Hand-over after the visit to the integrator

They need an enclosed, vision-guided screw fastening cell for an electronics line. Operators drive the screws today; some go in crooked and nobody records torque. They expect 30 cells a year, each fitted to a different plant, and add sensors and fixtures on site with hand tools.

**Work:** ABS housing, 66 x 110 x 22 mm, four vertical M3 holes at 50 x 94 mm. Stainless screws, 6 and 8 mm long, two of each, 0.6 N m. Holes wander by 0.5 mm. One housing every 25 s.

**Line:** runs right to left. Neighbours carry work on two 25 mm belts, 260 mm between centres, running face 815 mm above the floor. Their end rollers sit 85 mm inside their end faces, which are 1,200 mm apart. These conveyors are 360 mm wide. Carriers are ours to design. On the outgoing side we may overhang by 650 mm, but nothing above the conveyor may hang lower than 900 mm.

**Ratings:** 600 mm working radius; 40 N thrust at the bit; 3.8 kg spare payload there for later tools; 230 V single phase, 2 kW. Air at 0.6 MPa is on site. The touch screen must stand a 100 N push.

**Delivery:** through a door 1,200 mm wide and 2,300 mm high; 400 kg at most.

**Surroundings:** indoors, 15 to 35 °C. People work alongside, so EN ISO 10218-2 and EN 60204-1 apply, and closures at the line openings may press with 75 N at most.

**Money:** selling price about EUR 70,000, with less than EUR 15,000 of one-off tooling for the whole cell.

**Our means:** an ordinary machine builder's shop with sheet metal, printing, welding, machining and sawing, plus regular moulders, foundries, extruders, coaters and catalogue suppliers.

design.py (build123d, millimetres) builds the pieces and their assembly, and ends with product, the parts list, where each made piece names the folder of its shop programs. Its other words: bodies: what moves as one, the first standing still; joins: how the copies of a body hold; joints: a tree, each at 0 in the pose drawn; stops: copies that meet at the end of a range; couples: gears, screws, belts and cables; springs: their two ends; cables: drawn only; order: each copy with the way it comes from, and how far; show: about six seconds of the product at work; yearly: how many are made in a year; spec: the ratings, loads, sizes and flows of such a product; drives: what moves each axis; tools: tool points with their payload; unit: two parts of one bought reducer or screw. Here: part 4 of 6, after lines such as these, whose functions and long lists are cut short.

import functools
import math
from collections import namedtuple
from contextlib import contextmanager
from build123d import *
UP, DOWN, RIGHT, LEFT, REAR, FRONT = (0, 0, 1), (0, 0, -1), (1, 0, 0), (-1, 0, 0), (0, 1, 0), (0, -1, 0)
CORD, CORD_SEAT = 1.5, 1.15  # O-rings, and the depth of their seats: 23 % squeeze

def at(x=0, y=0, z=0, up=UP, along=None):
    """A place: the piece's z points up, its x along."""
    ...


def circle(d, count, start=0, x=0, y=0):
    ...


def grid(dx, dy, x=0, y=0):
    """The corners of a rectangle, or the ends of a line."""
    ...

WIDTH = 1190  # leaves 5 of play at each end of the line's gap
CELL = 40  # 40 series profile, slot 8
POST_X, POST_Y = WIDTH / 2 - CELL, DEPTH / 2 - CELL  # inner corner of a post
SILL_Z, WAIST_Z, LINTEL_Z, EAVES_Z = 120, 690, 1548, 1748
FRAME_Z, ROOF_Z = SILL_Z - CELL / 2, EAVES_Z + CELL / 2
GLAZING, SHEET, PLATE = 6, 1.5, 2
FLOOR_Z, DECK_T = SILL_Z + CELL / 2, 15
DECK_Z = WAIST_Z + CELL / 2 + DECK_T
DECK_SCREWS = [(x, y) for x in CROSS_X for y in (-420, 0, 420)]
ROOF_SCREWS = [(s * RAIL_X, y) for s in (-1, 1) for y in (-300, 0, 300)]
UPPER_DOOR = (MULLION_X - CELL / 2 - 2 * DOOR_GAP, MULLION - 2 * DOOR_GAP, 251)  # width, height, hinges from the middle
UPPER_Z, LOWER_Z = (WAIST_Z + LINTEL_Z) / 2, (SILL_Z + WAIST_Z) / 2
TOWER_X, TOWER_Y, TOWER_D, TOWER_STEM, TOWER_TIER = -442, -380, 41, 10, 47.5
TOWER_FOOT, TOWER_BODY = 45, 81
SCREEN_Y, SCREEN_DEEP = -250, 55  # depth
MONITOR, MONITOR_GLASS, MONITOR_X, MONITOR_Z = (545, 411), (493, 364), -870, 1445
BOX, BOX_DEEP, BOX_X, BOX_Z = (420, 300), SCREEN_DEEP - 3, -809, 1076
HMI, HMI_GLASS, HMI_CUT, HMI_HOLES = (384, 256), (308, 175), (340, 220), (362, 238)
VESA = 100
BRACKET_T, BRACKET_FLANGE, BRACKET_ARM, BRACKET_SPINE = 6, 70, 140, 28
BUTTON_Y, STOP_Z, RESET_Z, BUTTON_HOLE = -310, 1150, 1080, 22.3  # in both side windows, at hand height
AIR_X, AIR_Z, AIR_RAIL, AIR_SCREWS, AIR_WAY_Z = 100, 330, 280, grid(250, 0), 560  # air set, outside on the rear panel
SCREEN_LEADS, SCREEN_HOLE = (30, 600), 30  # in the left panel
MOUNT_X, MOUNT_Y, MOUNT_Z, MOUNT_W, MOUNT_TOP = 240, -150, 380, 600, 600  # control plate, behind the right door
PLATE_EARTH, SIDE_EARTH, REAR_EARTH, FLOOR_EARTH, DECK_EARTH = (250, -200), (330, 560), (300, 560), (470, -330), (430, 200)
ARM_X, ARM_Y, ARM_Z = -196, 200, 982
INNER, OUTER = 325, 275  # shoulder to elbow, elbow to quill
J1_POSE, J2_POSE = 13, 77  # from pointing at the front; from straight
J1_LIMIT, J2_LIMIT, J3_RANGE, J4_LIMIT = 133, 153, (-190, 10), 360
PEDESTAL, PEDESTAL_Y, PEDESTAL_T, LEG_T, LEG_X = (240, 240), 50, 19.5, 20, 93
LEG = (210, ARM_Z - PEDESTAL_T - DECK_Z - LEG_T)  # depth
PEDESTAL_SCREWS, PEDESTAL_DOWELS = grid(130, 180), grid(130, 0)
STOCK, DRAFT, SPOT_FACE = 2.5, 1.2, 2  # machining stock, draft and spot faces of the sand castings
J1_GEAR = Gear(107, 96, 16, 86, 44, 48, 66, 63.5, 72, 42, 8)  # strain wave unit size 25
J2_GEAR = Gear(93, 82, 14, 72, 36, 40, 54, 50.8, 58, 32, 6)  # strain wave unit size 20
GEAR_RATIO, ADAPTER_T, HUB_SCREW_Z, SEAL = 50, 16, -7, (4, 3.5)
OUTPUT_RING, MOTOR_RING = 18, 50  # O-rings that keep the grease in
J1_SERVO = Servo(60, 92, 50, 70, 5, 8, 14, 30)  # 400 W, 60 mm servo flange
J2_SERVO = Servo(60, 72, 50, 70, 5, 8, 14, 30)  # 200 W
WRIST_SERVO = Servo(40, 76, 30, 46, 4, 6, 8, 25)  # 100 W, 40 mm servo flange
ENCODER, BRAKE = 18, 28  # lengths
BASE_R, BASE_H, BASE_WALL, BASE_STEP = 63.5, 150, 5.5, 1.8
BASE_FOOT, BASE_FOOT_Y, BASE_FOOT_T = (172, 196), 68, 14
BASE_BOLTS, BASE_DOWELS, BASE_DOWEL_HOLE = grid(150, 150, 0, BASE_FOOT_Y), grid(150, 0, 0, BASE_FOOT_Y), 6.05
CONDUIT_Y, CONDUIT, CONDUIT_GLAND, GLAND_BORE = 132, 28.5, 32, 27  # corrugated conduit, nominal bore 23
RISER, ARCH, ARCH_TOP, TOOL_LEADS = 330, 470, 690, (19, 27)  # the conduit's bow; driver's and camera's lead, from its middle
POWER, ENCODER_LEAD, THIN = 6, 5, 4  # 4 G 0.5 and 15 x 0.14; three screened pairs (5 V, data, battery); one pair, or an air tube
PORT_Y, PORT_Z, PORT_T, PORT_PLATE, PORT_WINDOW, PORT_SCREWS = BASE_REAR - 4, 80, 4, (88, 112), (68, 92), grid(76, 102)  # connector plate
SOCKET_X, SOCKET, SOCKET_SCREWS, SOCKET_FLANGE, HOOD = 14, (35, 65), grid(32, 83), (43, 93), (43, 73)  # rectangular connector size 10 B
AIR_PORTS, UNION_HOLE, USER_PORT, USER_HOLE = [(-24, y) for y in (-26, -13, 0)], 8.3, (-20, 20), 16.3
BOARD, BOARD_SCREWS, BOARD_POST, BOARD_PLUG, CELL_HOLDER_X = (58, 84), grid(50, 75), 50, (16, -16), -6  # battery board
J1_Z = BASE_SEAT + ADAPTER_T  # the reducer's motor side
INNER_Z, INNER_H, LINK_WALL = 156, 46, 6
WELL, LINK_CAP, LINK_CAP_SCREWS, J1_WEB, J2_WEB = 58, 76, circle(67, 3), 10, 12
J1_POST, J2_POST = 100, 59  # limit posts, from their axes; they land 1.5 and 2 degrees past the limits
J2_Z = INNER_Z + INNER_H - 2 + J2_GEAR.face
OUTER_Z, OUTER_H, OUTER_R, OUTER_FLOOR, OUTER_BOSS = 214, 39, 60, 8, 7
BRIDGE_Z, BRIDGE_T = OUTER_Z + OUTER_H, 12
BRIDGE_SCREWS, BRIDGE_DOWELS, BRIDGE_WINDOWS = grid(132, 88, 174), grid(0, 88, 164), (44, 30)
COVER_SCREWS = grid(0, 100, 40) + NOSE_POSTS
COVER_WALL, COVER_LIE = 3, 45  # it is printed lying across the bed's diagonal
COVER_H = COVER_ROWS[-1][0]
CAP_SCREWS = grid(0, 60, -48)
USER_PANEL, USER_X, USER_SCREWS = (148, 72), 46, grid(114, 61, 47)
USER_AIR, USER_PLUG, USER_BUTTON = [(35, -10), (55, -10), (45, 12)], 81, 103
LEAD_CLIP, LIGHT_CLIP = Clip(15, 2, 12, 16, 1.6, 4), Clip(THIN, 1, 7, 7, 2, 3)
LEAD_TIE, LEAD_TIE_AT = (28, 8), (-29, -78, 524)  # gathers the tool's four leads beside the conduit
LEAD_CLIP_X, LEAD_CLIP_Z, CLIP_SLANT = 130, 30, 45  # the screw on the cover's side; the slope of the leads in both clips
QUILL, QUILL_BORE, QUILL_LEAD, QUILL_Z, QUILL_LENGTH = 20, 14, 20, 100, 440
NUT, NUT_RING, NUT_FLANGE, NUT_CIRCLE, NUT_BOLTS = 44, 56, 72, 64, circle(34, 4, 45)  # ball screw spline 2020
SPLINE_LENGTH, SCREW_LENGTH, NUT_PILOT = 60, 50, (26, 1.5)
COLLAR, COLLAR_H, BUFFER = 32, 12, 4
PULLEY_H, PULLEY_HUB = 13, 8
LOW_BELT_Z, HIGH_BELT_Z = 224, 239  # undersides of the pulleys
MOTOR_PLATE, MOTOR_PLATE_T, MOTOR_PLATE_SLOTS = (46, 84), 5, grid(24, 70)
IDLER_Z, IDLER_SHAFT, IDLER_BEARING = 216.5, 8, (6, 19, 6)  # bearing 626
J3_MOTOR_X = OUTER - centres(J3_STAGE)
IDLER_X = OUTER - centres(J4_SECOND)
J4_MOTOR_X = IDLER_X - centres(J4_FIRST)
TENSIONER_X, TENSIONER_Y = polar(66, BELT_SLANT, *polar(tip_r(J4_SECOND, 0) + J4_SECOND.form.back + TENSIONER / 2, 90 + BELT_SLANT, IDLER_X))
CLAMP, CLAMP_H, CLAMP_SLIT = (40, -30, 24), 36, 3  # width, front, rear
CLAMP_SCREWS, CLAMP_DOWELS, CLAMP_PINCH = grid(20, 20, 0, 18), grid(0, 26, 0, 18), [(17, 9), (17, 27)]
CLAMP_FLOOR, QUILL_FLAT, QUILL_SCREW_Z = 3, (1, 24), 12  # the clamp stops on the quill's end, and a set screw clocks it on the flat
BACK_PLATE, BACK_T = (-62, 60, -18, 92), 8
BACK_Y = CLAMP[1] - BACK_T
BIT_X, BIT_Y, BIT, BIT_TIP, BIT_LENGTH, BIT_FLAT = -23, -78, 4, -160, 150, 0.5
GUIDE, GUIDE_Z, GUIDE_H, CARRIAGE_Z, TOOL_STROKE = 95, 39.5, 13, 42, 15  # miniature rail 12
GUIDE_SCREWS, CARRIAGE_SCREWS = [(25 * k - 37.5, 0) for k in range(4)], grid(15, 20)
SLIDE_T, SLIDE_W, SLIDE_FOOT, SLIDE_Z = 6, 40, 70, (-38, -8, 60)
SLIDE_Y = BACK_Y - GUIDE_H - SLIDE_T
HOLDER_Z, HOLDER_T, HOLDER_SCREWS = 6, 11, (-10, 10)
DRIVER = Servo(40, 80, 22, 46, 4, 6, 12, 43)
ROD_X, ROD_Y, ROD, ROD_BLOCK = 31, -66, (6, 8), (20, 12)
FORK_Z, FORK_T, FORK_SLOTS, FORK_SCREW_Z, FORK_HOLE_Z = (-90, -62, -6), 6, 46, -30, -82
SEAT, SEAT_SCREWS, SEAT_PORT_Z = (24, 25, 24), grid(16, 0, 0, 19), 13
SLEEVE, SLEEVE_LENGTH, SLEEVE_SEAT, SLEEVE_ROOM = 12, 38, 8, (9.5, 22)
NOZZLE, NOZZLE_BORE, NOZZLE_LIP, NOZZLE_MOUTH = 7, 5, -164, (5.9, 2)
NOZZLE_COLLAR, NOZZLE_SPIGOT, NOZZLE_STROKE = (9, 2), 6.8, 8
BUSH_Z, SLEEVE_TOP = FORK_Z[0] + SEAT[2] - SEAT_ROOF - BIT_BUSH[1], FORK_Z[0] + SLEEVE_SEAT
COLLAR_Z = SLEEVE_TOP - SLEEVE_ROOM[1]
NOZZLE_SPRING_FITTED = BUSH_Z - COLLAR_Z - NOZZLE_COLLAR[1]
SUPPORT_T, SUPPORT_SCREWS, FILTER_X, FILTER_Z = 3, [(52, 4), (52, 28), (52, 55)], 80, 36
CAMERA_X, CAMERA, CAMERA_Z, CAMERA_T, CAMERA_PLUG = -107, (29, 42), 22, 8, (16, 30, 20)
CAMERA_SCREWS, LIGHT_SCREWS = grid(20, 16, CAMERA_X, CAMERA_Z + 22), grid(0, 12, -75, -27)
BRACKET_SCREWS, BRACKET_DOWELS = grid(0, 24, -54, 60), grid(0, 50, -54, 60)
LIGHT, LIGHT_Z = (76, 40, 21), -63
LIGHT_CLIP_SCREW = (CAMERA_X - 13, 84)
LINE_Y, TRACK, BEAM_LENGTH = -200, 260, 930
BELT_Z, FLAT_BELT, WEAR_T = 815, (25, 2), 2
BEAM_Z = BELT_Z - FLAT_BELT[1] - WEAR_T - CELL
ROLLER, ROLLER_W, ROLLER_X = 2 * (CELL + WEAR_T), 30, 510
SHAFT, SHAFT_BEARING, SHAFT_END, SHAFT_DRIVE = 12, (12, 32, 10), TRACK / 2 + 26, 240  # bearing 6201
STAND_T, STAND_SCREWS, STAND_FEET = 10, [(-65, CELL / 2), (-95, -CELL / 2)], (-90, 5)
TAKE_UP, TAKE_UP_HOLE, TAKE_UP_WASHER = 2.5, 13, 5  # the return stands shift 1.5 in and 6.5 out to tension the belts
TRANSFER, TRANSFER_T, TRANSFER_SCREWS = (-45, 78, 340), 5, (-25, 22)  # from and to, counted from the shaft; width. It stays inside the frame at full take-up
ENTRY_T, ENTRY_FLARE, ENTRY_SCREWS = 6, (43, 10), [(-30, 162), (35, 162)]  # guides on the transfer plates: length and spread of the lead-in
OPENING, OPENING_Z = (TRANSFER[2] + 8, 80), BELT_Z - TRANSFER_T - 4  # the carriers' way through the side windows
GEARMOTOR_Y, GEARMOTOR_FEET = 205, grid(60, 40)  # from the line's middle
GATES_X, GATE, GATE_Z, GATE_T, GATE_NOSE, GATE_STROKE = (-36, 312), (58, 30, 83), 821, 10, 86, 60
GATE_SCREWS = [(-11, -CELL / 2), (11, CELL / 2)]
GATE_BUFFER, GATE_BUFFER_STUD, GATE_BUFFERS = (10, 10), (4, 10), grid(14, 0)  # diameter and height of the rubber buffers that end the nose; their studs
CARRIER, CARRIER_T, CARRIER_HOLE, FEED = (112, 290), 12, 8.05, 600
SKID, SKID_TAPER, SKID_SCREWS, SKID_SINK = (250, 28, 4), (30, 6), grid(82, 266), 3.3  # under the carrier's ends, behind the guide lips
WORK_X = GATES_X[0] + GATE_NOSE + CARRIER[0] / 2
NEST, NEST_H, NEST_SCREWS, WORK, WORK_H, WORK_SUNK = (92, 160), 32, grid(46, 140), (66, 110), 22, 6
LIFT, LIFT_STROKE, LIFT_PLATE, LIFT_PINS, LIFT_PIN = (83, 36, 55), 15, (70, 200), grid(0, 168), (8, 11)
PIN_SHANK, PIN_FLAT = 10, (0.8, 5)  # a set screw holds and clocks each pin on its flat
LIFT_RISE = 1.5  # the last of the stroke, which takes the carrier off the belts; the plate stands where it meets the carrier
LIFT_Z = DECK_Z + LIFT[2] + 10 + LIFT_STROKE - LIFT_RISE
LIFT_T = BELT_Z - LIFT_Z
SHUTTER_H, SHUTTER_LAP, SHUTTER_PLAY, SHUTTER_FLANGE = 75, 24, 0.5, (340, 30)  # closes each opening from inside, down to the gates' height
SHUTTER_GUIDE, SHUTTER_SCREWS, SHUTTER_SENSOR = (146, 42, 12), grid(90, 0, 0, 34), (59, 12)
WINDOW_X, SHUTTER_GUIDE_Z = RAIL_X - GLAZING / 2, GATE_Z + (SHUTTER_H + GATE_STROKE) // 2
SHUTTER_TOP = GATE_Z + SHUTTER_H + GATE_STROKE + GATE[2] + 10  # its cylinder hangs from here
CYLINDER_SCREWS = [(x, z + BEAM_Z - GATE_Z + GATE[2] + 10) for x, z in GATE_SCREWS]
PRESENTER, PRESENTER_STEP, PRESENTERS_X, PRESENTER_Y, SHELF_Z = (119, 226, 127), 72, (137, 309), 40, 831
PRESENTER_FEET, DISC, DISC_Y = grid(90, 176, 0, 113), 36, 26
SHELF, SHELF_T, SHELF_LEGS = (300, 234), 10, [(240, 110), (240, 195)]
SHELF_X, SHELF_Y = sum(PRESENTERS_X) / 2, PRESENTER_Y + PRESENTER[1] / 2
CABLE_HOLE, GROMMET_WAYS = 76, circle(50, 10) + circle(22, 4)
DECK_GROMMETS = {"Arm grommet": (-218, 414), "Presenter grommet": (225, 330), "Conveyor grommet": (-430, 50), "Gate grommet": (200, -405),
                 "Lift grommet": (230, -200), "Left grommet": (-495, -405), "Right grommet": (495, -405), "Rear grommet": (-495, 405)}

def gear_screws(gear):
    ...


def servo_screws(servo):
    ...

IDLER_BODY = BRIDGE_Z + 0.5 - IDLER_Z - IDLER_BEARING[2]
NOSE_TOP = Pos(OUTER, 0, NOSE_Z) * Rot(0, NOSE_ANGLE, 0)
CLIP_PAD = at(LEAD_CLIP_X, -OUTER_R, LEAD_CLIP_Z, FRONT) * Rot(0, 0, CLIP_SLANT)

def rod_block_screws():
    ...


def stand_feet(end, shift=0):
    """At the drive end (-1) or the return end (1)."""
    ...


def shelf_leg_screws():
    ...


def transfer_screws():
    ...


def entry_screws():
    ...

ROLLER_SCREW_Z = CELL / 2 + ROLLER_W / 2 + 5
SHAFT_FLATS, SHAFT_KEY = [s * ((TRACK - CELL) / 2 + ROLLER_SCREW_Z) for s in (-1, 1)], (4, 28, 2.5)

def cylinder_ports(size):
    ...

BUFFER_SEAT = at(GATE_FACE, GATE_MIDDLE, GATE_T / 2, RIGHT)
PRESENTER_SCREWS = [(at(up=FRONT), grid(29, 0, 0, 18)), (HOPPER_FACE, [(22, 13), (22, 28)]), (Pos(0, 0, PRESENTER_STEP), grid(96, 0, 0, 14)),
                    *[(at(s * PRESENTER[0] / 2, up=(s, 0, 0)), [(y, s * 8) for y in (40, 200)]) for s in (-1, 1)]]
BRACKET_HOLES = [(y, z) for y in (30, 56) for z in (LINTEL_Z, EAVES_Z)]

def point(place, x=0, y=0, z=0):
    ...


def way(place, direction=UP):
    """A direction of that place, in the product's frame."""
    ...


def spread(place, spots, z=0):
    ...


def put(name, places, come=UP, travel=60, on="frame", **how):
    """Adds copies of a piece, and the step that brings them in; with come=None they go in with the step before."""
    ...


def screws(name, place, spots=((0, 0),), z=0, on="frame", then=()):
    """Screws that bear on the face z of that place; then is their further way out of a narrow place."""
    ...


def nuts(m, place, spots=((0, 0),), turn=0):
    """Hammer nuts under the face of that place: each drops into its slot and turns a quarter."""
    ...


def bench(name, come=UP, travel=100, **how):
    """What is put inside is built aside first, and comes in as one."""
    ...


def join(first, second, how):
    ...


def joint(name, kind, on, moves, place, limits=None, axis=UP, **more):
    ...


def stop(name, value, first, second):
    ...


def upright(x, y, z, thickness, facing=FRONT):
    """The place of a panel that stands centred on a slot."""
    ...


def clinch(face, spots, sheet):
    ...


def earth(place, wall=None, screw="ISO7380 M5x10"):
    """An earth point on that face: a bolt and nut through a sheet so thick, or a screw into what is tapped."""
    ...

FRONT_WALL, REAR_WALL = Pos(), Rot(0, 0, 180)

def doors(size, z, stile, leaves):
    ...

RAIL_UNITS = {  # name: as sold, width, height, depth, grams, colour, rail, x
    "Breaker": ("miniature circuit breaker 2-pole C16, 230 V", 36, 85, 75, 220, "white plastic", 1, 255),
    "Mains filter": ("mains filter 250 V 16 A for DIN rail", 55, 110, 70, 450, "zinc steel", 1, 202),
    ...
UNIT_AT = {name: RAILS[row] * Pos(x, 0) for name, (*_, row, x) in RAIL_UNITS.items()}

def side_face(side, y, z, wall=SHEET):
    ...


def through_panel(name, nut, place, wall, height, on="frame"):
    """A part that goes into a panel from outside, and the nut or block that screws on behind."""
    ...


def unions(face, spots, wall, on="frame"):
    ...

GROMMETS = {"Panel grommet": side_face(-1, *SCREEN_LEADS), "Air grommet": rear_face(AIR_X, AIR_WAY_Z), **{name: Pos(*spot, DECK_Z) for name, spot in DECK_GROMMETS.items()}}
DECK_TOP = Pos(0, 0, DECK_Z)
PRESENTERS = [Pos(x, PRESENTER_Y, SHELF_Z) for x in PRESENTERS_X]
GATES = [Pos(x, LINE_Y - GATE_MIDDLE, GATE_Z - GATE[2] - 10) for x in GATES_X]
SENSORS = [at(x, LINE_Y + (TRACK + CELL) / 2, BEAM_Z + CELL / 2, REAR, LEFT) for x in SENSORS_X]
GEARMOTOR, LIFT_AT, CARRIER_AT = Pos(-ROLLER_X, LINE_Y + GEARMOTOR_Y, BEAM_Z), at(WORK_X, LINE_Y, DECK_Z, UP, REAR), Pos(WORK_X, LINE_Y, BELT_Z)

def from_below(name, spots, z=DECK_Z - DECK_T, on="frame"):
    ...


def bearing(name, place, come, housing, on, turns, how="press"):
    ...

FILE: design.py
def conveyor():
    for k in (-1, 1):
        with bench(f"beam {k}", (0, k, 0), 40):
            along = at(0, LINE_Y + k * TRACK / 2, BEAM_Z, (k, 0, 0), (0, k, 0))
            beam = put("Conveyor beam", along)
            put("Wear strip", along * Pos(0, CELL), RIGHT, BEAM_LENGTH + 10)
            join(put("ISO2338 4x18", along * at(y=CELL + WEAR_T - 18.5, up=REAR), UP, 25), beam, "press")
            inner_face = at(0, LINE_Y + k * (TRACK - CELL) / 2, BEAM_Z, (0, -k, 0))
            for s, shaft in ((-1, "drive shaft"), (1, "return shaft")):
                spots = [(s * (ROLLER_X + x), k * z) for x, z in STAND_SCREWS]
                nuts(6, inner_face, spots)
                stand = put("Conveyor stand", at(s * ROLLER_X, LINE_Y + k * (TRACK - CELL - STAND_T) / 2, BEAM_Z, (0, -s, 0), (s, 0, 0)), (0, -k, 0), 20)
                screws("ISO4762 M6x20", inner_face, spots, STAND_T)
                bearing("Shaft bearing", inner_face * Pos(s * ROLLER_X, 0), (0, k, 0), stand, "frame", shaft, "glue")  # retaining compound
    for s, shaft in ((-1, "drive shaft"), (1, "return shaft")):
        axis = at(s * ROLLER_X, LINE_Y, BEAM_Z, REAR, UP)
        put(shaft.capitalize(), axis, REAR, SHAFT_END + TRACK, shaft)
        for k in (-1, 1):
            roller = at(s * ROLLER_X, LINE_Y + k * (TRACK - CELL) / 2, BEAM_Z, (0, k, 0), UP)
            put("Belt roller", roller, (0, k, 0), 130, shaft)
            screws("ISO4026 M5x8", roller * at(SHAFT / 2 + 7, 0, ROLLER_SCREW_Z, RIGHT), on=shaft)
        joint(shaft, "hinge", "frame", shaft, axis)
    put("Flat belt", [at(0, LINE_Y + k * TRACK / 2, BEAM_Z, FRONT) for k in (-1, 1)], in_place="wound")
    put("Shaft key", GEARMOTOR * at(z=SHAFT / 2 - SHAFT_KEY[2], along=REAR), UP, 10, "drive shaft")
    put("Gearmotor", GEARMOTOR, REAR, 80)
    put("Gearmotor output", GEARMOTOR * at(up=REAR, along=UP), None, on="drive shaft")
    for k, place in enumerate(GATES):
        gate, front, spots = f"gate {k + 1}", place * at(0, GATE[1] / 2, BEAM_Z - place.position.Z, FRONT), GATE_SCREWS
        nuts(5, front, spots)
        put("Gate cylinder", place, FRONT, 30)
        put("Gate cylinder head", place, None, on=gate)
        put("Air fitting", [place * port for port in cylinder_ports(GATE)], RIGHT, 10)
        screws("ISO4762 M5x35", front, spots, GATE[1] - 6.5)
        joint(gate, "slide", "frame", gate, place, (0, GATE_STROKE))
    for place in SENSORS:
        nuts(5, place)
        put("Carrier sensor", place, REAR, 20)
        screws("ISO7380 M5x12", place, z=4)


SHUTTERS = {name: at(s * (WINDOW_X - GATE[1] / 2), LINE_Y, SHUTTER_TOP, DOWN, (0, s, 0)) for name, s in (("left shutter", -1), ("right shutter", 1))}
SHUTTER_SENSORS = [at(s * (WINDOW_X - SHEET - 2 * SHUTTER_PLAY - 30), LINE_Y - OPENING[0] / 2 - SHUTTER_SENSOR[1], SHUTTER_GUIDE_Z - SHUTTER_SENSOR[0], (-s, 0, 0)) for s in (-1, 1)]


def through_window(name, face, spots, under_head):
    """Bolts from inside, whose heads bear so far from the window's inner face; washers and nuts outside."""
    screws(name, face, spots, under_head, then=[way(face, (0, 0, 20)), [0, 0, ROOF_Z - WAIST_Z]])
    for piece, z in (("ISO7089 M5", 0), ("ISO4032 M5", 1)):
        put(piece, [spot * at(up=DOWN) for spot in spread(face, spots, -GLAZING - z)], way(face, DOWN), 14)


def shutter_guides(s):
    for k in (-1, 1):
        guide = at(s * (WINDOW_X - SHUTTER_GUIDE[2]), LINE_Y + k * OPENING[0] / 2, SHUTTER_GUIDE_Z, (s, 0, 0), (0, 0, -k * s))
        put("Shutter guide", guide, (-s, 0, 0), 20)
        through_window("ISO4762 M5x25", guide * at(z=SHUTTER_GUIDE[2], up=DOWN, along=LEFT), SHUTTER_SCREWS, SHUTTER_GUIDE[2])


def shutter(name, s, sensor):
    """With its cylinder, it slides down the window into the guides."""
    cylinder, inward = SHUTTERS[name], (-s, 0, 0)
    with bench(name, path=[[0, 0, 2 * SHUTTER_GUIDE[0]], [-s * CELL, 0, 0], [0, 0, ROOF_Z - WAIST_Z]]):
        put("Gate cylinder", cylinder)
        put("Gate cylinder head", cylinder * Pos(0, 0, GATE_STROKE), None, on=name)
        put("Air fitting", [cylinder * port for port in cylinder_ports(GATE)], (0, s, 0), 10)
        put("Shutter", at(s * (WINDOW_X - SHUTTER_PLAY - SHEET), LINE_Y, GATE_Z, (s, 0, 0), (0, s, 0)), DOWN, 20, name)
        screws("ISO7380 M5x10", cylinder, grid(22, 0), GATE[2] + 10 + GATE_STROKE + SHEET, name)
    through_window("ISO4762 M5x40", cylinder * at(y=GATE[1] / 2, up=FRONT), CYLINDER_SCREWS, GATE[1] - 6.5)
    put("Shutter sensor", sensor, inward, 20)
    put("Lock nut M12", sensor * Pos(0, 0, SHUTTER_GUIDE[2] - SHEET - 2 * SHUTTER_PLAY - 30), inward, 40)
    joint(name, "slide", "frame", name, cylinder, (0, GATE_STROKE), DOWN)


for s in (-1, 1):
    shutter_guides(s)
nuts(6, Pos(0, 0, DECK_Z - DECK_T), DECK_SCREWS, 90)
with bench("deck", UP, ROOF_Z - WAIST_Z):
    deck = put("Deck", Pos(0, 0, DECK_Z - DECK_T))
    earth(at(*DECK_EARTH, DECK_Z - DECK_T, DOWN, FRONT))
    for name in DECK_GROMMETS:
        put(name, GROMMETS[name], UP, 25)
    put("Lift cylinder", LIFT_AT, UP, 20)
    put("Lift cylinder head", LIFT_AT * Pos(0, 0, LIFT_STROKE - LIFT_RISE), None, on="lift")
    put("Air fitting", [LIFT_AT * port for port in cylinder_ports(LIFT)], REAR, 10)
    from_below("ISO4762 M5x25", grid(0, 32, WORK_X, LINE_Y))
    lift_top = Pos(WORK_X, LINE_Y, LIFT_Z)
    put("Lift plate", lift_top, UP, 20, "lift")
    screws("ISO4762 M5x14", lift_top, grid(0, 22), LIFT_T - 5.2, "lift")
    for name, place, turn in zip(("Round pin", "Diamond pin"), spread(lift_top, LIFT_PINS, LIFT_T), (180, 0)):
        put(name, place * Rot(0, 0, turn), UP, 15, "lift")
        screws("ISO4026 M4x10", place * Rot(0, 0, turn) * at(0, LIFT_PIN[0] / 2 - PIN_FLAT[0] + 10, -PIN_SHANK / 2, REAR), on="lift")
    joint("lift", "slide", "frame", "lift", LIFT_AT, (LIFT_RISE - LIFT_STROKE, LIFT_RISE))
    with bench("conveyor", UP, 120):
        conveyor()
    from_below("ISO4762 M5x25", stand_feet(-1))
    put("Take up washer", spread(DECK_TOP, stand_feet(1), -DECK_T - TAKE_UP_WASHER), DOWN, 10)
    from_below("ISO4762 M5x30", stand_feet(1), DECK_Z - DECK_T - TAKE_UP_WASHER)
    from_below("ISO4762 M6x25", [(x - ROLLER_X, y + LINE_Y + GEARMOTOR_Y) for x, y in GEARMOTOR_FEET])
    put("Shelf leg", [at(x, y, DECK_Z, UP, REAR) for x, y in SHELF_LEGS], UP, 20)
    from_below("ISO4762 M8x30", shelf_leg_screws())
    put("Shelf", Pos(SHELF_X, SHELF_Y, SHELF_Z - SHELF_T), UP, 20)
    screws("DIN7984 M8x20", Pos(0, 0, SHELF_Z - 5), shelf_leg_screws())
    for k, place in enumerate(PRESENTERS):
        with bench(f"presenter {k + 1}", UP, 30):
            put("Presenter", place)
            put("Presenter guide", place, None)
            put("Presenter lid", place, None)
            put("Presenter disc", place * Pos(0, DISC_Y, PRESENTER_STEP), None, on=f"disc {k + 1}")
            for face, spots in PRESENTER_SCREWS:
                screws("ISO7380 M3x6", place * face, spots)
        from_below("ISO4762 M4x16", [point(spot)[:2] for spot in spread(place, PRESENTER_FEET)], SHELF_Z - SHELF_T)
        joint(f"disc {k + 1}", "hinge", "frame", f"disc {k + 1}", place * Pos(0, DISC_Y, PRESENTER_STEP))
    stance = DECK_TOP * Pos(ARM_X, ARM_Y + PEDESTAL_Y)
    join(put("ISO2338 6x20", spread(stance, PEDESTAL_DOWELS, -12), UP, 20), deck, "press")
    with bench("pedestal", UP, 30):
        foot = put("Pedestal foot", stance)
        legs = put("Pedestal leg", [upright(ARM_X + s * LEG_X, ARM_Y + PEDESTAL_Y, DECK_Z + LEG_T + LEG[1] / 2, LEG_T, RIGHT) for s in (-1, 1)], UP, 20)
        top = put("Pedestal top", Pos(ARM_X, ARM_Y, ARM_Z - PEDESTAL_T), UP, 20)
        join(legs, foot + top, "weld")
    from_below("ISO4762 M8x30", [point(spot)[:2] for spot in spread(stance, PEDESTAL_SCREWS)])
    join(put("ISO2338 6x20", spread(Pos(ARM_X, ARM_Y, ARM_Z - 12), BASE_DOWELS), UP, 20), top, "press")
screws("ISO4762 M6x25", DECK_TOP, DECK_SCREWS)
for s, name, sensor in zip((-1, 1), SHUTTERS, SHUTTER_SENSORS):
    transfer = at(s * ROLLER_X, LINE_Y, BEAM_Z + CELL - 2, UP, (s, 0, 0))
    with bench(f"transfer plate {s}", (s, 0, 0), 150):
        put("Transfer plate", transfer)
        put("Entry guide", [transfer * Pos(0, 0, TRANSFER_T), transfer * at(z=TRANSFER_T + ENTRY_T, up=DOWN)], UP, 20)
        screws("ISO7380 M4x10", transfer, entry_screws(), TRANSFER_T + ENTRY_T)
    screws("ISO7380 M4x10", transfer, transfer_screws(), TRANSFER_T - 2.4)
    shutter(name, s, sensor)
    for piece, z in (("Reset", RESET_Z), ("Stop", STOP_Z)):
        through_panel(piece + " button", piece + " block", side_face(s, BUTTON_Y, z, GLAZING), GLAZING, 0)
with bench("carrier", UP, 30):
    put("Carrier", CARRIER_AT, on="carrier")
    put("Skid", [CARRIER_AT, CARRIER_AT * Rot(0, 0, 180)], DOWN, 10, "carrier")
    screws("ISO7380 M5x8", CARRIER_AT, SKID_SCREWS, CARRIER_T - SKID_SINK, "carrier")
    nest = put("Nest", CARRIER_AT * Pos(0, 0, CARRIER_T), UP, 20, "carrier")
    screws("ISO4762 M5x16", CARRIER_AT * at(up=DOWN), NEST_SCREWS, -5.5, "carrier")
    join(put("Workpiece", CARRIER_AT * Pos(0, 0, CARRIER_T + NEST_H - WORK_SUNK), UP, 20, "carrier"), nest, "rests")
joint("feed", "slide", "frame", "carrier", CARRIER_AT, (WORK_X - ROLLER_X, WORK_X + ROLLER_X), LEFT,
      after={"lift": LIFT_RISE - LIFT_STROKE, **{name: GATE_STROKE for name in ("gate 1", "gate 2", *SHUTTERS)}}, lifts_off=True, comes_out=True)
for k, place in enumerate(GATES):
    head = place * Pos(0, 0, GATE[2] + 10)
    if k:
        put("Entry gate", head, UP, 20, "gate 2")
    else:
        with bench("work gate", UP, 20):
            put("Gate", head, on="gate 1")
            put("Gate buffer", spread(head * BUFFER_SEAT, GATE_BUFFERS), RIGHT, 15, "gate 1")  # with threadlocker
    screws("ISO4762 M5x12", place, grid(22, 0), GATE[2] + 10 + GATE_T - 5.5, f"gate {k + 1}")

# The arm, from the base out. Every screw of arm, tool head and conveyor shafts takes medium threadlocker.
BASE = Pos(ARM_X, ARM_Y, ARM_Z)
LINK_1 = BASE * Rot(0, 0, J1_POSE - 90)
LINK_2 = LINK_1 * Pos(INNER, 0) * Rot(0, 0, J2_POSE)
WRIST = LINK_2 * Pos(OUTER, 0)
TOOL, PORT, COVER = WRIST * Pos(0, 0, QUILL_Z), BASE * at(0, PORT_Y, PORT_Z, REAR), LINK_2 * Pos(0, 0, BRIDGE_Z)
USER, SOCKET_AT = COVER * Pos(0, 0, COVER_H + PLATE), PORT * Pos(SOCKET_X, 0, PORT_T)
J1_UNIT, J2_UNIT = BASE * Pos(0, 0, J1_Z), LINK_2 * at(z=J2_Z, up=DOWN)
MOTORS = {"J1": (J1_UNIT * Pos(0, 0, -ADAPTER_T), J1_SERVO.length), "J2": (J2_UNIT * Pos(0, 0, -ADAPTER_T), J2_SERVO.length),
          "J3": (LINK_2 * at(J3_MOTOR_X, 0, BRIDGE_Z + BRIDGE_T + MOTOR_PLATE_T, DOWN), WRIST_SERVO.length + BRAKE),
          "J4": (LINK_2 * at(J4_MOTOR_X, 0, BRIDGE_Z + BRIDGE_T + MOTOR_PLATE_T, DOWN), WRIST_SERVO.length)}


def motor(axis, on, come):
    place, length = MOTORS[axis]
    put(f"{axis} motor", place, come, 45, on)
    put(f"{axis} rotor", place, None, on=f"{axis} rotor")
    put(f"{axis} encoder", place * Pos(0, 0, ENCODER - length), None, on=on)
    if axis == "J3":
        put("J3 brake", place * Pos(0, 0, ENCODER + BRAKE - length), None, on=on)
    joint(f"{axis} rotor", "hinge", on, f"{axis} rotor", place, axis=UP if axis == "J1" else DOWN)


def reducer_unit(axis, unit, gear, servo, on, output):
    """The motor takes its adapter and wave generator, then enters the greased reducer."""
    flange = put(f"{axis} adapter", unit, on=on)
    put(f"ORING {MOTOR_RING}x{CORD}", unit * Pos(0, 0, CORD_SEAT / 2 - ADAPTER_T), way(unit, DOWN), 20, on)
    motor(axis, on, way(unit, DOWN))
    screws("ISO4762 M5x16", unit * at(z=-ADAPTER_T, up=DOWN), servo_screws(servo), servo.flange, on)
    put(f"{axis} wave generator", unit, way(unit), 30, f"{axis} rotor")
    put("ISO4026 M4x6", unit * at(0, servo.shaft / 2 + 6, HUB_SCREW_Z, REAR), way(unit, REAR), gear.od / 2, f"{axis} rotor")
    join(screws("ISO4026 M5x6", unit * at(0, gear.od / 2 - 0.5, HUB_SCREW_Z, REAR), on=on), flange, "glue")  # plug, with thread sealant
    put(f"{axis} O-ring", unit * Pos(0, 0, -CORD_SEAT / 2), way(unit), 20, on)
    put(f"{axis} circular spline", unit, way(unit), 30, on)
    put(f"{axis} seal", unit * Pos(0, 0, gear.housing - SEAL[1]), None, on=on)
    put(f"{axis} flexspline", unit * Rot(0, 0, J1_POSE - 90 if axis == "J1" else J2_POSE), None, on=output)


def cap(face, on):
    put("Link cap", face * Pos(0, 0, -PLATE), way(face), 10, on)
    screws("ISO7380 M3x8", face, LINK_CAP_SCREWS, on=on)


def pulley(name, place, on, come, hub=0):
    wheel = put(name, place, come, 30, on)
    screws("ISO4026 M3x4", place * at(IDLER_SHAFT / 2 + 3.5, 0, PULLEY_H + hub / 2 if hub else PULLEY_H / 2, RIGHT), on=on)
    return wheel


def collar(z, buffer_z, come):
    with bench(f"collar {z}", come, 70):
        ring = put("Quill collar", WRIST * Pos(0, 0, z), on="quill")
        join(put("Quill buffer", WRIST * Pos(0, 0, buffer_z), (0, 0, 1 if buffer_z > z else -1), 10, "quill"), ring, "glue")
        screws("ISO4762 M3x10", WRIST * at(4, 13, z + COLLAR_H / 2, RIGHT), on="quill")
    join(ring, ["Quill-1"], "clamp")


def wrist_drive(axis, x):
    """A motor on its plate, with its pulley; it goes through the bridge's window."""
    on = "outer link"
    with bench(axis + " drive", UP, 45):
        put("Motor plate", MOTORS[axis][0], on=on)
        motor(axis, on, UP)
        screws("ISO4762 M4x10", MOTORS[axis][0] * at(up=DOWN), [(u, -v) for u, v in servo_screws(WRIST_SERVO)], WRIST_SERVO.flange, on)
        pulley(axis + " pulley", LINK_2 * Pos(x, 0, HIGH_BELT_Z), axis + " rotor", DOWN, PULLEY_HUB)


def high_belt(name, x):
    put(name, LINK_2 * Pos(x, 0, HIGH_BELT_Z + PULLEY_H / 2), on="outer link", in_place="wound")

def outer_link():
    on, rim, bridge_top = "outer link", LINK_2 * Pos(0, 0, BRIDGE_Z), LINK_2 * Pos(0, 0, BRIDGE_Z + BRIDGE_T)
    spline_nut, screw_nut = WRIST * Pos(0, 0, LOW_BELT_Z), WRIST * at(z=HIGH_BELT_Z + PULLEY_H, up=DOWN)
    casting = put("Outer link", LINK_2 * Pos(0, 0, OUTER_Z), on=on)
    with bench("J2 unit", UP, 70):
        reducer_unit("J2", J2_UNIT, J2_GEAR, J2_SERVO, on, "inner link")
    screws("ISO4762 M5x40", LINK_2, gear_screws(J2_GEAR), J2_Z + ADAPTER_T, on)
    put("Spline nut ring", spline_nut, DOWN, 30, on)
    put("Spline nut", spline_nut, None, on="spline nut")
    screws("ISO4762 M4x12", WRIST * at(z=OUTER_Z + SPOT_FACE - 6, up=DOWN), circle(NUT_CIRCLE, 6), on=on)
    put("Roll pulley", spline_nut, UP, 40, "spline nut")
    screws("ISO4762 M4x16", spline_nut, NUT_BOLTS, PULLEY_H - 4.2, "spline nut")
    idler = LINK_2 * Pos(IDLER_X, 0)
    bearing("Idler bearing", idler * Pos(0, 0, IDLER_Z), UP, casting, on, "idler")
    with bench("idler", UP, 50):
        shaft = put("Idler shaft", idler * Pos(0, 0, IDLER_Z + IDLER_BEARING[2] + IDLER_BODY / 2), on="idler")
        wheels = pulley("Idler pinion", idler * Pos(0, 0, LOW_BELT_Z), "idler", DOWN) + pulley("Idler wheel", idler * Pos(0, 0, HIGH_BELT_Z), "idler", UP)
        join(wheels, shaft, "glue")  # retaining compound, beside the set screws
    joint("idler", "hinge", on, "idler", idler * Pos(0, 0, LOW_BELT_Z))
    put("Roll belt", idler * Pos(0, 0, LOW_BELT_Z + PULLEY_H / 2), on=on, in_place="wound")
    tensioner = LINK_2 * Pos(TENSIONER_X, TENSIONER_Y, OUTER_Z)
    put("Tensioner post", tensioner * Pos(0, 0, OUTER_FLOOR), UP, 40, on)
    put("Tensioner roller", tensioner * Pos(0, 0, OUTER_FLOOR), None, on="tensioner")
    put("Wide washer M5", tensioner * at(up=DOWN), DOWN, 10, on)
    screws("ISO7380 M5x16", tensioner * at(up=DOWN), z=1.5, on=on)
    joint("tensioner", "hinge", on, "tensioner", tensioner * Pos(0, 0, OUTER_FLOOR))
    join(put("ISO2338 4x16", spread(rim, BRIDGE_DOWELS, -8), UP, 20, on), casting, "press")
    high_belt("Roll motor belt", J4_MOTOR_X)  # round the idler wheel, while its shaft is still open above
    put("Idler bearing outer ring", idler * Pos(0, 0, BRIDGE_Z + 0.5), UP, 15, on)
    put("Idler bearing inner ring", idler * Pos(0, 0, BRIDGE_Z + 0.5), None, on="idler")
    put("Wave washer", idler * Pos(0, 0, BRIDGE_Z + 0.5 + IDLER_BEARING[2]), UP, 10, on)
    with bench("bridge", UP, 50):
        put("Bridge", rim, on=on)
        put("Screw nut ring", screw_nut, UP, 30, on)
        put("Screw nut", screw_nut, None, on="screw nut")
        screws("ISO4762 M4x16", bridge_top, circle(NUT_CIRCLE, 6, 0, OUTER), 6, on)
        put("Lift pulley", screw_nut, DOWN, 20, "screw nut")
        screws("ISO4762 M4x16", screw_nut, NUT_BOLTS, PULLEY_H - 4.2, "screw nut")
        wrist_drive("J3", J3_MOTOR_X)
        high_belt("Lift belt", J3_MOTOR_X)  # over both pulleys, which are open below
        screws("ISO4762 M4x12", bridge_top * Pos(J3_MOTOR_X, 0), MOTOR_PLATE_SLOTS, MOTOR_PLATE_T, on)
    screws("ISO4762 M5x20", bridge_top, BRIDGE_SCREWS, on=on)
    joint("screw nut", "hinge", on, "screw nut", screw_nut, axis=DOWN)
    wrist_drive("J4", J4_MOTOR_X)  # its pulley has no lower flange, and drops into the belt's loop
    screws("ISO4762 M4x12", bridge_top * Pos(J4_MOTOR_X, 0), MOTOR_PLATE_SLOTS, MOTOR_PLATE_T, on)
    put("Quill", TOOL, DOWN, QUILL_LENGTH, "quill")  # its grooved end first
    low_stop, high_stop = LOW_BELT_Z - SPLINE_LENGTH - J3_RANGE[1], HIGH_BELT_Z + PULLEY_H + SCREW_LENGTH - J3_RANGE[0]
    collar(low_stop - BUFFER - COLLAR_H, low_stop - BUFFER, DOWN)
    collar(high_stop + BUFFER, high_stop, UP)


def covers():
    on = "outer link"
    with bench("cover", UP, 310):
        cover = put("Arm cover", COVER * Rot(0, 0, -COVER_LIE), on=on)
        for name, face, spots in (("INSERT M4x8", COVER * at(up=DOWN), [(x, -y) for x, y in COVER_SCREWS]), ("INSERT M4x8", COVER * CLIP_PAD, [(0, 0)]),
                                  ("INSERT M3x6", COVER * Pos(0, 0, COVER_H), USER_SCREWS), ("INSERT M3x6", COVER * NOSE_TOP, CAP_SCREWS)):
            join(put(name, spread(face, spots), way(face), 12, on), cover, "press")  # knurled, and melted in
        put("Nose cap", COVER, UP, 30, on)
        screws("ISO4762 M3x10", COVER * NOSE_TOP, CAP_SCREWS, 4, on)
    screws("ISO4762 M4x30", LINK_2 * at(z=BRIDGE_Z - 24, up=DOWN), COVER_SCREWS, on=on)
    with bench("user panel", UP, 30):
        put("User panel", USER * Pos(0, 0, -PLATE), on=on)
        put("Conduit gland", USER, UP, 25, on)
        put("Gland insert", USER * at(z=9, up=DOWN), None, on=on)
        put("Lock nut M32", USER * Pos(0, 0, -PLATE - 5), DOWN, 20, on)
        through_panel("User socket", "Lock nut M16", USER * Pos(USER_PLUG, 0), PLATE, 3, on)
        through_panel("Brake button", "Lock nut M12", USER * Pos(USER_BUTTON, 0), PLATE, 3, on)
        unions(USER, USER_AIR, PLATE, on)
    screws("ISO7380 M3x8", USER, USER_SCREWS, on=on)


def plate(y, x=0, z=0):
    """On the tool head, an upright face at y that looks to the front."""
    return TOOL * at(x, y, z, FRONT)


BIT_AT = TOOL * Pos(BIT_X, BIT_Y)
HOLDER_TOP, SEAT_AT = BIT_AT * Pos(0, 0, HOLDER_Z + HOLDER_T), BIT_AT * Pos(0, 0, FORK_Z[0])
CAMERA_AT, FILTER_AT = TOOL * Pos(CAMERA_X, BACK_Y - CAMERA_T - CAMERA[0] / 2, CAMERA_Z), plate(BACK_Y - SUPPORT_T, FILTER_X, FILTER_Z)


def tool_head():
    on, slide, guide = "quill", "slide", TOOL * at(BIT_X, BACK_Y, 0, FRONT, UP)
    clamp = put("Quill clamp", TOOL, on=on)
    join(clamp, ["Quill-1"], "clamp")
    screws("ISO4762 M4x30", TOOL * at(CLAMP[0] / 2 - 8, up=RIGHT), CLAMP_PINCH, on=on)
    join(put("ISO2338 4x16", spread(plate(CLAMP[1]), CLAMP_DOWELS, -8), FRONT, 20, on), clamp, "press")
    back_plate = put("Back plate", plate(CLAMP[1]), FRONT, 20, on)
    join(put("ISO2338 4x16", spread(plate(CLAMP[1]), BRACKET_DOWELS), FRONT, 20, on), back_plate, "press")
    screws("ISO4762 M5x12", plate(BACK_Y), CLAMP_SCREWS, -5.2, on)
    put("Guide rail", guide * Pos(GUIDE_Z, 0), FRONT, 20, on)
    screws("ISO4762 M3x10", guide * Pos(GUIDE_Z, 0), GUIDE_SCREWS, 3.5, on)
    put("Guide carriage", guide * Pos(CARRIAGE_Z, 0), UP, 80, slide)
    with bench("slide", FRONT, 30):
        put("Slide plate", plate(BACK_Y - GUIDE_H, BIT_X), on=slide)
        put("Driver holder", HOLDER_TOP * Pos(0, 0, -HOLDER_T), FRONT, 20, slide)
        screws("ISO7380 M4x12", TOOL * at(BIT_X, BACK_Y - GUIDE_H, HOLDER_Z + HOLDER_T / 2, REAR), [(x, 0) for x in HOLDER_SCREWS], on=slide)
    screws("ISO4762 M3x6", guide * Pos(CARRIAGE_Z, 0), CARRIAGE_SCREWS, GUIDE_H + SLIDE_T - 3.2, slide)
    rod, behind = TOOL * Pos(ROD_X, ROD_Y), TOOL * at(y=CLAMP[1], up=REAR)
    put("Rod block", rod * Pos(0, 0, HOLDER_Z), DOWN, 20, on)
    put("Guide rod", rod, UP, 40, on)
    put("Slide spring", rod * Pos(0, 0, HOLDER_Z + HOLDER_T), UP, 80, on)
    put("Rod block", rod * Pos(0, 0, BACK_PLATE[3] - ROD_BLOCK[1]) * Rot(0, 180, 0), UP, 20, on)
    screws("ISO4762 M4x16", behind, [(x, -z) for x, z in rod_block_screws()], on=on)
    driver = HOLDER_TOP * at(up=DOWN)
    put("Driver", driver, UP, 60, slide)
    put("Driver spindle", driver, None, on="spindle")
    put("Driver encoder", driver * Pos(0, 0, ENCODER - DRIVER.length), None, on=slide)
    screws("ISO4762 M4x16", HOLDER_TOP, [(x, -y) for x, y in servo_screws(DRIVER)], DRIVER.flange, slide)
    put("Bit", BIT_AT * Pos(0, 0, BIT_TIP), DOWN, 30, "spindle")
    screws("ISO4026 M3x4", driver * at(BIT / 2 - BIT_FLAT + 4, 0, DRIVER.stub - 6, RIGHT), on="spindle")
    with bench("nozzle", DOWN, 160):
        put("Nozzle fork", plate(SLIDE_Y, BIT_X), on=slide)
        put("Nozzle seat", SEAT_AT, FRONT, 20, slide)
        screws("ISO4762 M3x12", TOOL * at(BIT_X, SLIDE_Y, FORK_Z[0], REAR), [(x, -z) for x, z in SEAT_SCREWS], on=slide)
        put("Bit bush", BIT_AT * Pos(0, 0, BUSH_Z), DOWN, 30, slide)
        with bench("sleeve", DOWN, 30):
            put("Nozzle sleeve", BIT_AT * Pos(0, 0, SLEEVE_TOP), on=slide)
            put("Nozzle", BIT_AT * Pos(0, 0, NOZZLE_LIP), UP, 90, "nozzle")
            put("Nozzle spring", BIT_AT * Pos(0, 0, BUSH_Z - NOZZLE_SPRING_FITTED), UP, 40, slide)
        screws("ISO4026 M3x4", SEAT_AT * at(0, -SLEEVE / 2 - 4, SLEEVE_SEAT / 2, FRONT), on=slide)
        put("Air fitting", SEAT_AT * at(SEAT[0] / 2, 0, SEAT_PORT_Z, RIGHT), RIGHT, 10, slide)
    fork, fork_screws = plate(SLIDE_Y - FORK_T, BIT_X), grid(FORK_SLOTS, 0, 0, FORK_SCREW_Z)
    put("ISO7089 M5", spread(fork, fork_screws), FRONT, 10, slide)
    screws("ISO4762 M5x14", fork, fork_screws, 1, slide)
    put("Filter support", plate(BACK_Y), FRONT, 10, on)
    screws("ISO7380 M4x10", plate(BACK_Y - SUPPORT_T), SUPPORT_SCREWS, on=on)
    put("Vacuum filter", FILTER_AT, FRONT, 20, on)
    screws("ISO7380 M3x6", FILTER_AT, [(-13, 32)], 3, on)
    with bench("camera", FRONT, 60):
        put("Camera bracket", plate(BACK_Y), on=on)
        put("Camera", CAMERA_AT, FRONT, 20, on)
        screws("ISO4762 M3x12", TOOL * at(y=BACK_Y, up=REAR), [(x, -z) for x, z in CAMERA_SCREWS], on=on)
        put("Lens", CAMERA_AT * Pos(0, 0, -4), DOWN, 15, on)
        put("Ring light", CAMERA_AT * Pos(0, 0, LIGHT_Z - CAMERA_Z), DOWN, 40, on)
        screws("ISO4762 M3x10", plate(BACK_Y - CAMERA_T - 4), LIGHT_SCREWS, on=on)
    screws("ISO4762 M4x16", plate(BACK_Y - CAMERA_T), BRACKET_SCREWS, on=on)


with bench("arm", UP, ROOF_Z - ARM_Z + 100):
    put("Base", BASE)
    with bench("J1 unit", UP, 160):
        reducer_unit("J1", J1_UNIT, J1_GEAR, J1_SERVO, "frame", "inner link")
    screws("ISO4762 M5x40", J1_UNIT, gear_screws(J1_GEAR), J1_GEAR.flange)
    with bench("port plate", REAR, 60):
        put("Port plate", PORT)
        put("Arm socket", SOCKET_AT, REAR, 20)
        screws("ISO4762 M4x8", SOCKET_AT, SOCKET_SCREWS, 4)
        unions(PORT * Pos(0, 0, PORT_T), AIR_PORTS, PORT_T)
        through_panel("User socket", "Lock nut M16", PORT * Pos(*USER_PORT, PORT_T), PORT_T, 3)
        inside = PORT * at(up=DOWN)
        put("Board post", spread(inside, BOARD_SCREWS), FRONT, 15)
        put("Battery board", inside * Pos(0, 0, BOARD_POST), FRONT, 15)
        screws("ISO7380 M3x6", inside, BOARD_SCREWS, BOARD_POST + 1.6)
    screws("ISO7380 M4x10", PORT, PORT_SCREWS, PORT_T)
    put("Conduit gland", BASE * Pos(0, CONDUIT_Y, BASE_H), UP, 20)
    put("Gland insert", BASE * Pos(0, CONDUIT_Y, BASE_H), None)
    with bench("inner link", UP, 30):
        put("Inner link", LINK_1 * Pos(0, 0, INNER_Z), on="inner link")
        for x, z, come in ((0, J1_Z + J1_GEAR.face + CORD_SEAT / 2, DOWN), (INNER, J2_Z - J2_GEAR.face - CORD_SEAT / 2, UP)):
            put(f"ORING {OUTPUT_RING}x{CORD}", LINK_1 * Pos(x, 0, z), come, 20, "inner link")
        put("J1 limit post", LINK_1 * at(J1_POST, 0, INNER_Z, DOWN), DOWN, 20, "inner link")
        put("J2 limit post", LINK_1 * Pos(INNER - J2_POST, 0, INNER_Z + INNER_H), UP, 20, "inner link")
    screws("ISO4762 M8x20", LINK_1, circle(J1_GEAR.out_circle, 8), J1_Z + J1_GEAR.face + J1_WEB, "inner link")
    cap(LINK_1 * Pos(0, 0, INNER_Z + INNER_H), "inner link")
    with bench("outer link", UP, 120):
        outer_link()
        covers()
    screws("ISO4762 M6x20", LINK_1 * at(INNER, 0, J2_Z - J2_GEAR.face - J2_WEB, DOWN), circle(J2_GEAR.out_circle, 8), on="inner link")
    cap(LINK_1 * at(INNER, 0, INNER_Z, DOWN), "inner link")
    with bench("tool head", DOWN, 130):
        tool_head()
    put("ISO4026 M5x8", TOOL * at(QUILL_FLAT[0] - QUILL / 2 - 8, 0, QUILL_SCREW_Z, LEFT), LEFT, 12, "quill")
screws("ISO4762 M8x30", BASE, BASE_BOLTS, BASE_FOOT_T - SPOT_FACE)
join(put("Arm plug", SOCKET_AT, REAR, 20), ["Arm socket-1"], "press")  # its locking lever holds it
put("Cable tie", [BASE * at(0, CONDUIT_Y, z, UP, REAR) for z in (RISER, ARCH)], in_place="tied")
put("Cable tie", LINK_1 * at((INNER - CONDUIT_Y) / 2, 0, ARCH_TOP, RIGHT, UP), on="inner link", in_place="tied")
put("Small cable tie", LINK_2 * at(*LEAD_TIE_AT, along=REAR), on="outer link", in_place="tied")
LEAD_CLIP_AT, LIGHT_CLIP_AT = COVER * CLIP_PAD, plate(BACK_Y - CAMERA_T, *LIGHT_CLIP_SCREW) * Rot(0, 0, CLIP_SLANT)
for name, clip, place, screw, on in (("Lead clip", LEAD_CLIP, LEAD_CLIP_AT, "ISO7380 M4x8", "outer link"), ("Light lead clip", LIGHT_CLIP, LIGHT_CLIP_AT, "ISO7380 M3x8", "quill")):
    put(name, place, way(place), 20, on)
    screws(screw, place, z=clip.tab, on=on)
joint("J1", "hinge", "frame", "inner link", BASE * Pos(0, 0, INNER_Z), (-J1_LIMIT - J1_POSE, J1_LIMIT - J1_POSE))
joint("J2", "hinge", "inner link", "outer link", LINK_2 * Pos(0, 0, OUTER_Z), (-J2_LIMIT - J2_POSE, J2_LIMIT - J2_POSE))
joint("J4", "hinge", "outer link", "spline nut", WRIST * Pos(0, 0, OUTER_Z), (-J4_LIMIT, J4_LIMIT))
joint("J3", "slide", "spline nut", "quill", WRIST * Pos(0, 0, OUTER_Z), J3_RANGE)
joint("slide", "slide", "quill", "slide", TOOL * Pos(BIT_X, BACK_Y - GUIDE_H, CARRIAGE_Z), (0, TOOL_STROKE))
joint("nozzle", "slide", "slide", "nozzle", BIT_AT * Pos(0, 0, COLLAR_Z), (0, NOZZLE_STROKE))
joint("spindle", "hinge", "slide", "spindle", HOLDER_TOP, axis=DOWN)
stop("J3", J3_RANGE[0], "Quill buffer-2", "Screw nut-1")
stop("J3", J3_RANGE[1], "Quill buffer-1", "Spline nut-1")
stop("slide", 0, "Driver holder-1", "Rod block-1")
stop("slide", TOOL_STROKE, "Driver holder-1", "Guide rod-1")
stop("nozzle", 0, "Nozzle-1", "Nozzle sleeve-1")
stop("nozzle", NOZZLE_STROKE, "Nozzle-1", "Bit bush-1")

# Upper doors, roof, tower and screens.
doors(UPPER_DOOR, UPPER_Z, "Upper", [("upper left door", -1, FRONT_WALL, "Door pane"), ("upper right door", 1, FRONT_WALL, "Door pane"),
                                     ("rear right door", -1, REAR_WALL, "Door pane"), ("rear left door", 1, REAR_WALL, "Door pane")])
nuts(6, Pos(0, 0, ROOF_Z), ROOF_SCREWS, 90)
with bench("roof with tower", UP, 60):
    put("Roof", Pos(0, 0, ROOF_Z))
    tower = Pos(TOWER_X, TOWER_Y, ROOF_Z + SHEET)
    with bench("tower", UP, 30):
        put("Tower", tower)
        for k, name in enumerate(("Green tier", "Amber tier", "Red tier", "Tower cap")):
            put(name, tower * Pos(0, 0, TOWER_FOOT + TOWER_BODY + k * TOWER_TIER), UP, 20)
        put("Lock nut M10", tower * Pos(0, 0, 2.5), DOWN, 25)
        put("Wide washer M10", tower, DOWN, 25)
    put("Wide washer M10", tower * Pos(0, 0, -SHEET - 2.5), DOWN, 20)
    put("Lock nut M10", tower * Pos(0, 0, -SHEET - 7.5), DOWN, 20)
screws("ISO7380 M6x12", Pos(0, 0, ROOF_Z + SHEET), ROOF_SCREWS)
SCREENS, SIDE_WALL = at(y=SCREEN_Y, up=FRONT), at(-WIDTH / 2, up=LEFT, along=FRONT)
MONITOR_AT, BOX_AT = SCREENS * Pos(MONITOR_X, MONITOR_Z), SCREENS * Pos(BOX_X, BOX_Z, -SHEET)
bracket_screws = [(-SCREEN_Y - SCREEN_DEEP - y, z) for y, z in BRACKET_HOLES]
nuts(6, SIDE_WALL, bracket_screws)
put("Screen bracket", SCREENS * Pos(-WIDTH / 2, 0, -SCREEN_DEEP - BRACKET_T), LEFT, 30)
screws("ISO7380 M6x16", SIDE_WALL, bracket_screws, BRACKET_T)
bezel = put("Monitor", MONITOR_AT, FRONT, 30)
join(put("Monitor screen", MONITOR_AT, None), bezel, "glue")
screws("ISO7380 M4x12", MONITOR_AT * at(z=-SCREEN_DEEP - BRACKET_T, up=DOWN), grid(VESA, VESA))
with bench("operator panel", FRONT, 30):
    put("Panel box", BOX_AT * Pos(0, 0, -SHEET))
    bezel = put("Touch panel", BOX_AT, FRONT, 60)
    join(put("Touch screen", BOX_AT * Pos(0, 0, 8), None), bezel, "glue")
    put("Box post", spread(BOX_AT * at(z=-SHEET, up=DOWN), grid(*HMI_HOLES)), REAR, 60)
    with bench("box back", REAR, 20):
        back = BOX_AT * Pos(0, 0, SHEET - SCREEN_DEEP)
        clinch(back * Pos(0, 0, PLATE), grid(VESA, VESA), put("Box back", back))
    screws("ISO7380 M4x8", BOX_AT * at(z=SHEET - SCREEN_DEEP, up=DOWN), grid(*HMI_HOLES))
screws("ISO7380 M4x10", BOX_AT * at(z=SHEET - SCREEN_DEEP - BRACKET_T, up=DOWN), grid(VESA, VESA))
clamp = SIDE_WALL * Pos(-SCREEN_LEADS[0], WAIST_Z)
nuts(5, clamp, [(22, 0)])
put("Cable clamp", clamp, LEFT, 20)
screws("ISO7380 M5x12", clamp, [(22, 0)], 4)

# ---------------------------------------------------------------- cables and tubes
CABLES, BEND = [], 3.6  # bend radius, in diameters
BLACK, GREY, ORANGE, BLUE, EARTH = "black rubber", "grey rubber", "orange rubber", "blue plastic", "green rubber"


def station(on, spot, heading):
    return [on, [round(v, 2) for v in spot], [round(v, 4) for v in heading.normalized()]]


def laid(d, corners, on="frame", place=Pos()):
    """A run from corner to corner, with a bend at each."""
    spots = [Vector(point(place, *corner)) for corner in corners]
    run = [station(on, spots[0], spots[1] - spots[0])]
    for a, b, c in zip(spots, spots[1:], spots[2:]):
        u, v = (b - a).normalized(), (c - b).normalized()
        reach = BEND * d * math.tan(math.radians(u.get_angle(v)) / 2)
        run += [station(on, b - u * reach, u), station(on, b + v * reach, v)] if reach > 0.5 else []
    return run + [station(on, spots[-1], spots[-1] - spots[-2])]


def hung(spots, on, place, first=None, last=None):
    """A free curve through spots; first and last are its headings at the ends."""
    spots = [Vector(point(place, *spot)) for spot in spots]
    legs = [(b - a).normalized() for a, b in zip(spots, spots[1:])]
    headings = [Vector(first) if first else legs[0], *(u + v for u, v in zip(legs, legs[1:])), Vector(last) if last else legs[-1]]
    return [station(on, spot, heading) for spot, heading in zip(spots, headings)]


def cable(d, finish, *runs):
    CABLES.append({"d": d, "finish": finish, "through": [s for run in runs for s in run]})


def wire(d, finish, *parts):
    cable(d, finish, laid(d, [corner for part in parts for corner in part]))


def level():
    """Under the deck, neighbouring runs lie at different heights."""
    return WAIST_Z - 35 - 6 * (len(CABLES) % 7)


def terminal(name, dx=0, side=1):
    """On the upper (1) or lower (-1) face of a unit on a rail."""
    _, _, h, d, *_ = RAIL_UNITS[name]
    return point(UNIT_AT[name], dx, side * h / 2, 0.45 * d)


def over():
    """Over the control plate, between its ears."""
    return [(MOUNT_X - 70 + 4 * (len(CABLES) % 20), MOUNT_Y - 5, level())]


def feed(name, dx=0):
    """The last corners of a run that comes along under the deck."""
    x, y, z = terminal(name, dx)
    return [(x, y, level()), (x, y, z)] if z > MOUNT_Z else [(x, MOUNT_Y - 150, level()), (x, MOUNT_Y - 150, MOUNT_Z + 15), (x, y, MOUNT_Z + 15), (x, y, z)]


def link(d, finish, first, dx1, second, dx2):
    """From unit to unit: between the two rows of the control plate, or under the air set."""
    ends = [terminal(name, dx, -1 if RAIL_UNITS[name][6] else 1) for name, dx in ((first, dx1), (second, dx2))]
    z = (AIR_Z - 130 if RAIL_UNITS[first][6] == 2 else MOUNT_Z + 5) + 5 * (len(CABLES) % 4)
    if math.dist(ends[0][:2], ends[1][:2]) < 2.2 * BEND * d:
        cable(d, finish, hung(ends, "frame", Pos(), *[DOWN if ends[0][2] > ends[1][2] else UP] * 2))
    else:
        wire(d, finish, [ends[0], (*ends[0][:2], z), (*ends[1][:2], z), ends[1]])


WAYS = {name: [] for name in GROMMETS}


def pierce(grommet, d, spot=None):
    """Gives a lead the next free way of a grommet, and says where that lies."""
    x, y = spot or GROMMET_WAYS[len(WAYS[grommet])]
    WAYS[grommet].append((x, y, d))
    return point(GROMMETS[grommet], x, y)


def down(grommet, d, z):
    """Through the deck, from the height z."""
    x, y, _ = pierce(grommet + " grommet", d)
    return [(x, y, z), (x, y, level())]


def post_run(sx, sy, z, off):
    """From the height z down a corner post, tied to its slot, so far from the rear or front wall."""
    return [(sx * (POST_X - 4), sy * (POST_Y - off), height) for height in (z, DECK_Z + 40)]


def outside(name, dx):
    """The last corners of a run that goes through the rear panel to the air set."""
    (x, _, z), end = pierce("Air grommet", THIN), terminal(name, dx)
    y = end[1] + (z - AIR_WAY_Z + 25) / 2
    return [(x, POST_Y - 100, level()), (x, POST_Y - 20, z), (x, y, z), (x, y, z - 40), (*end[:2], end[2] + 40), end]
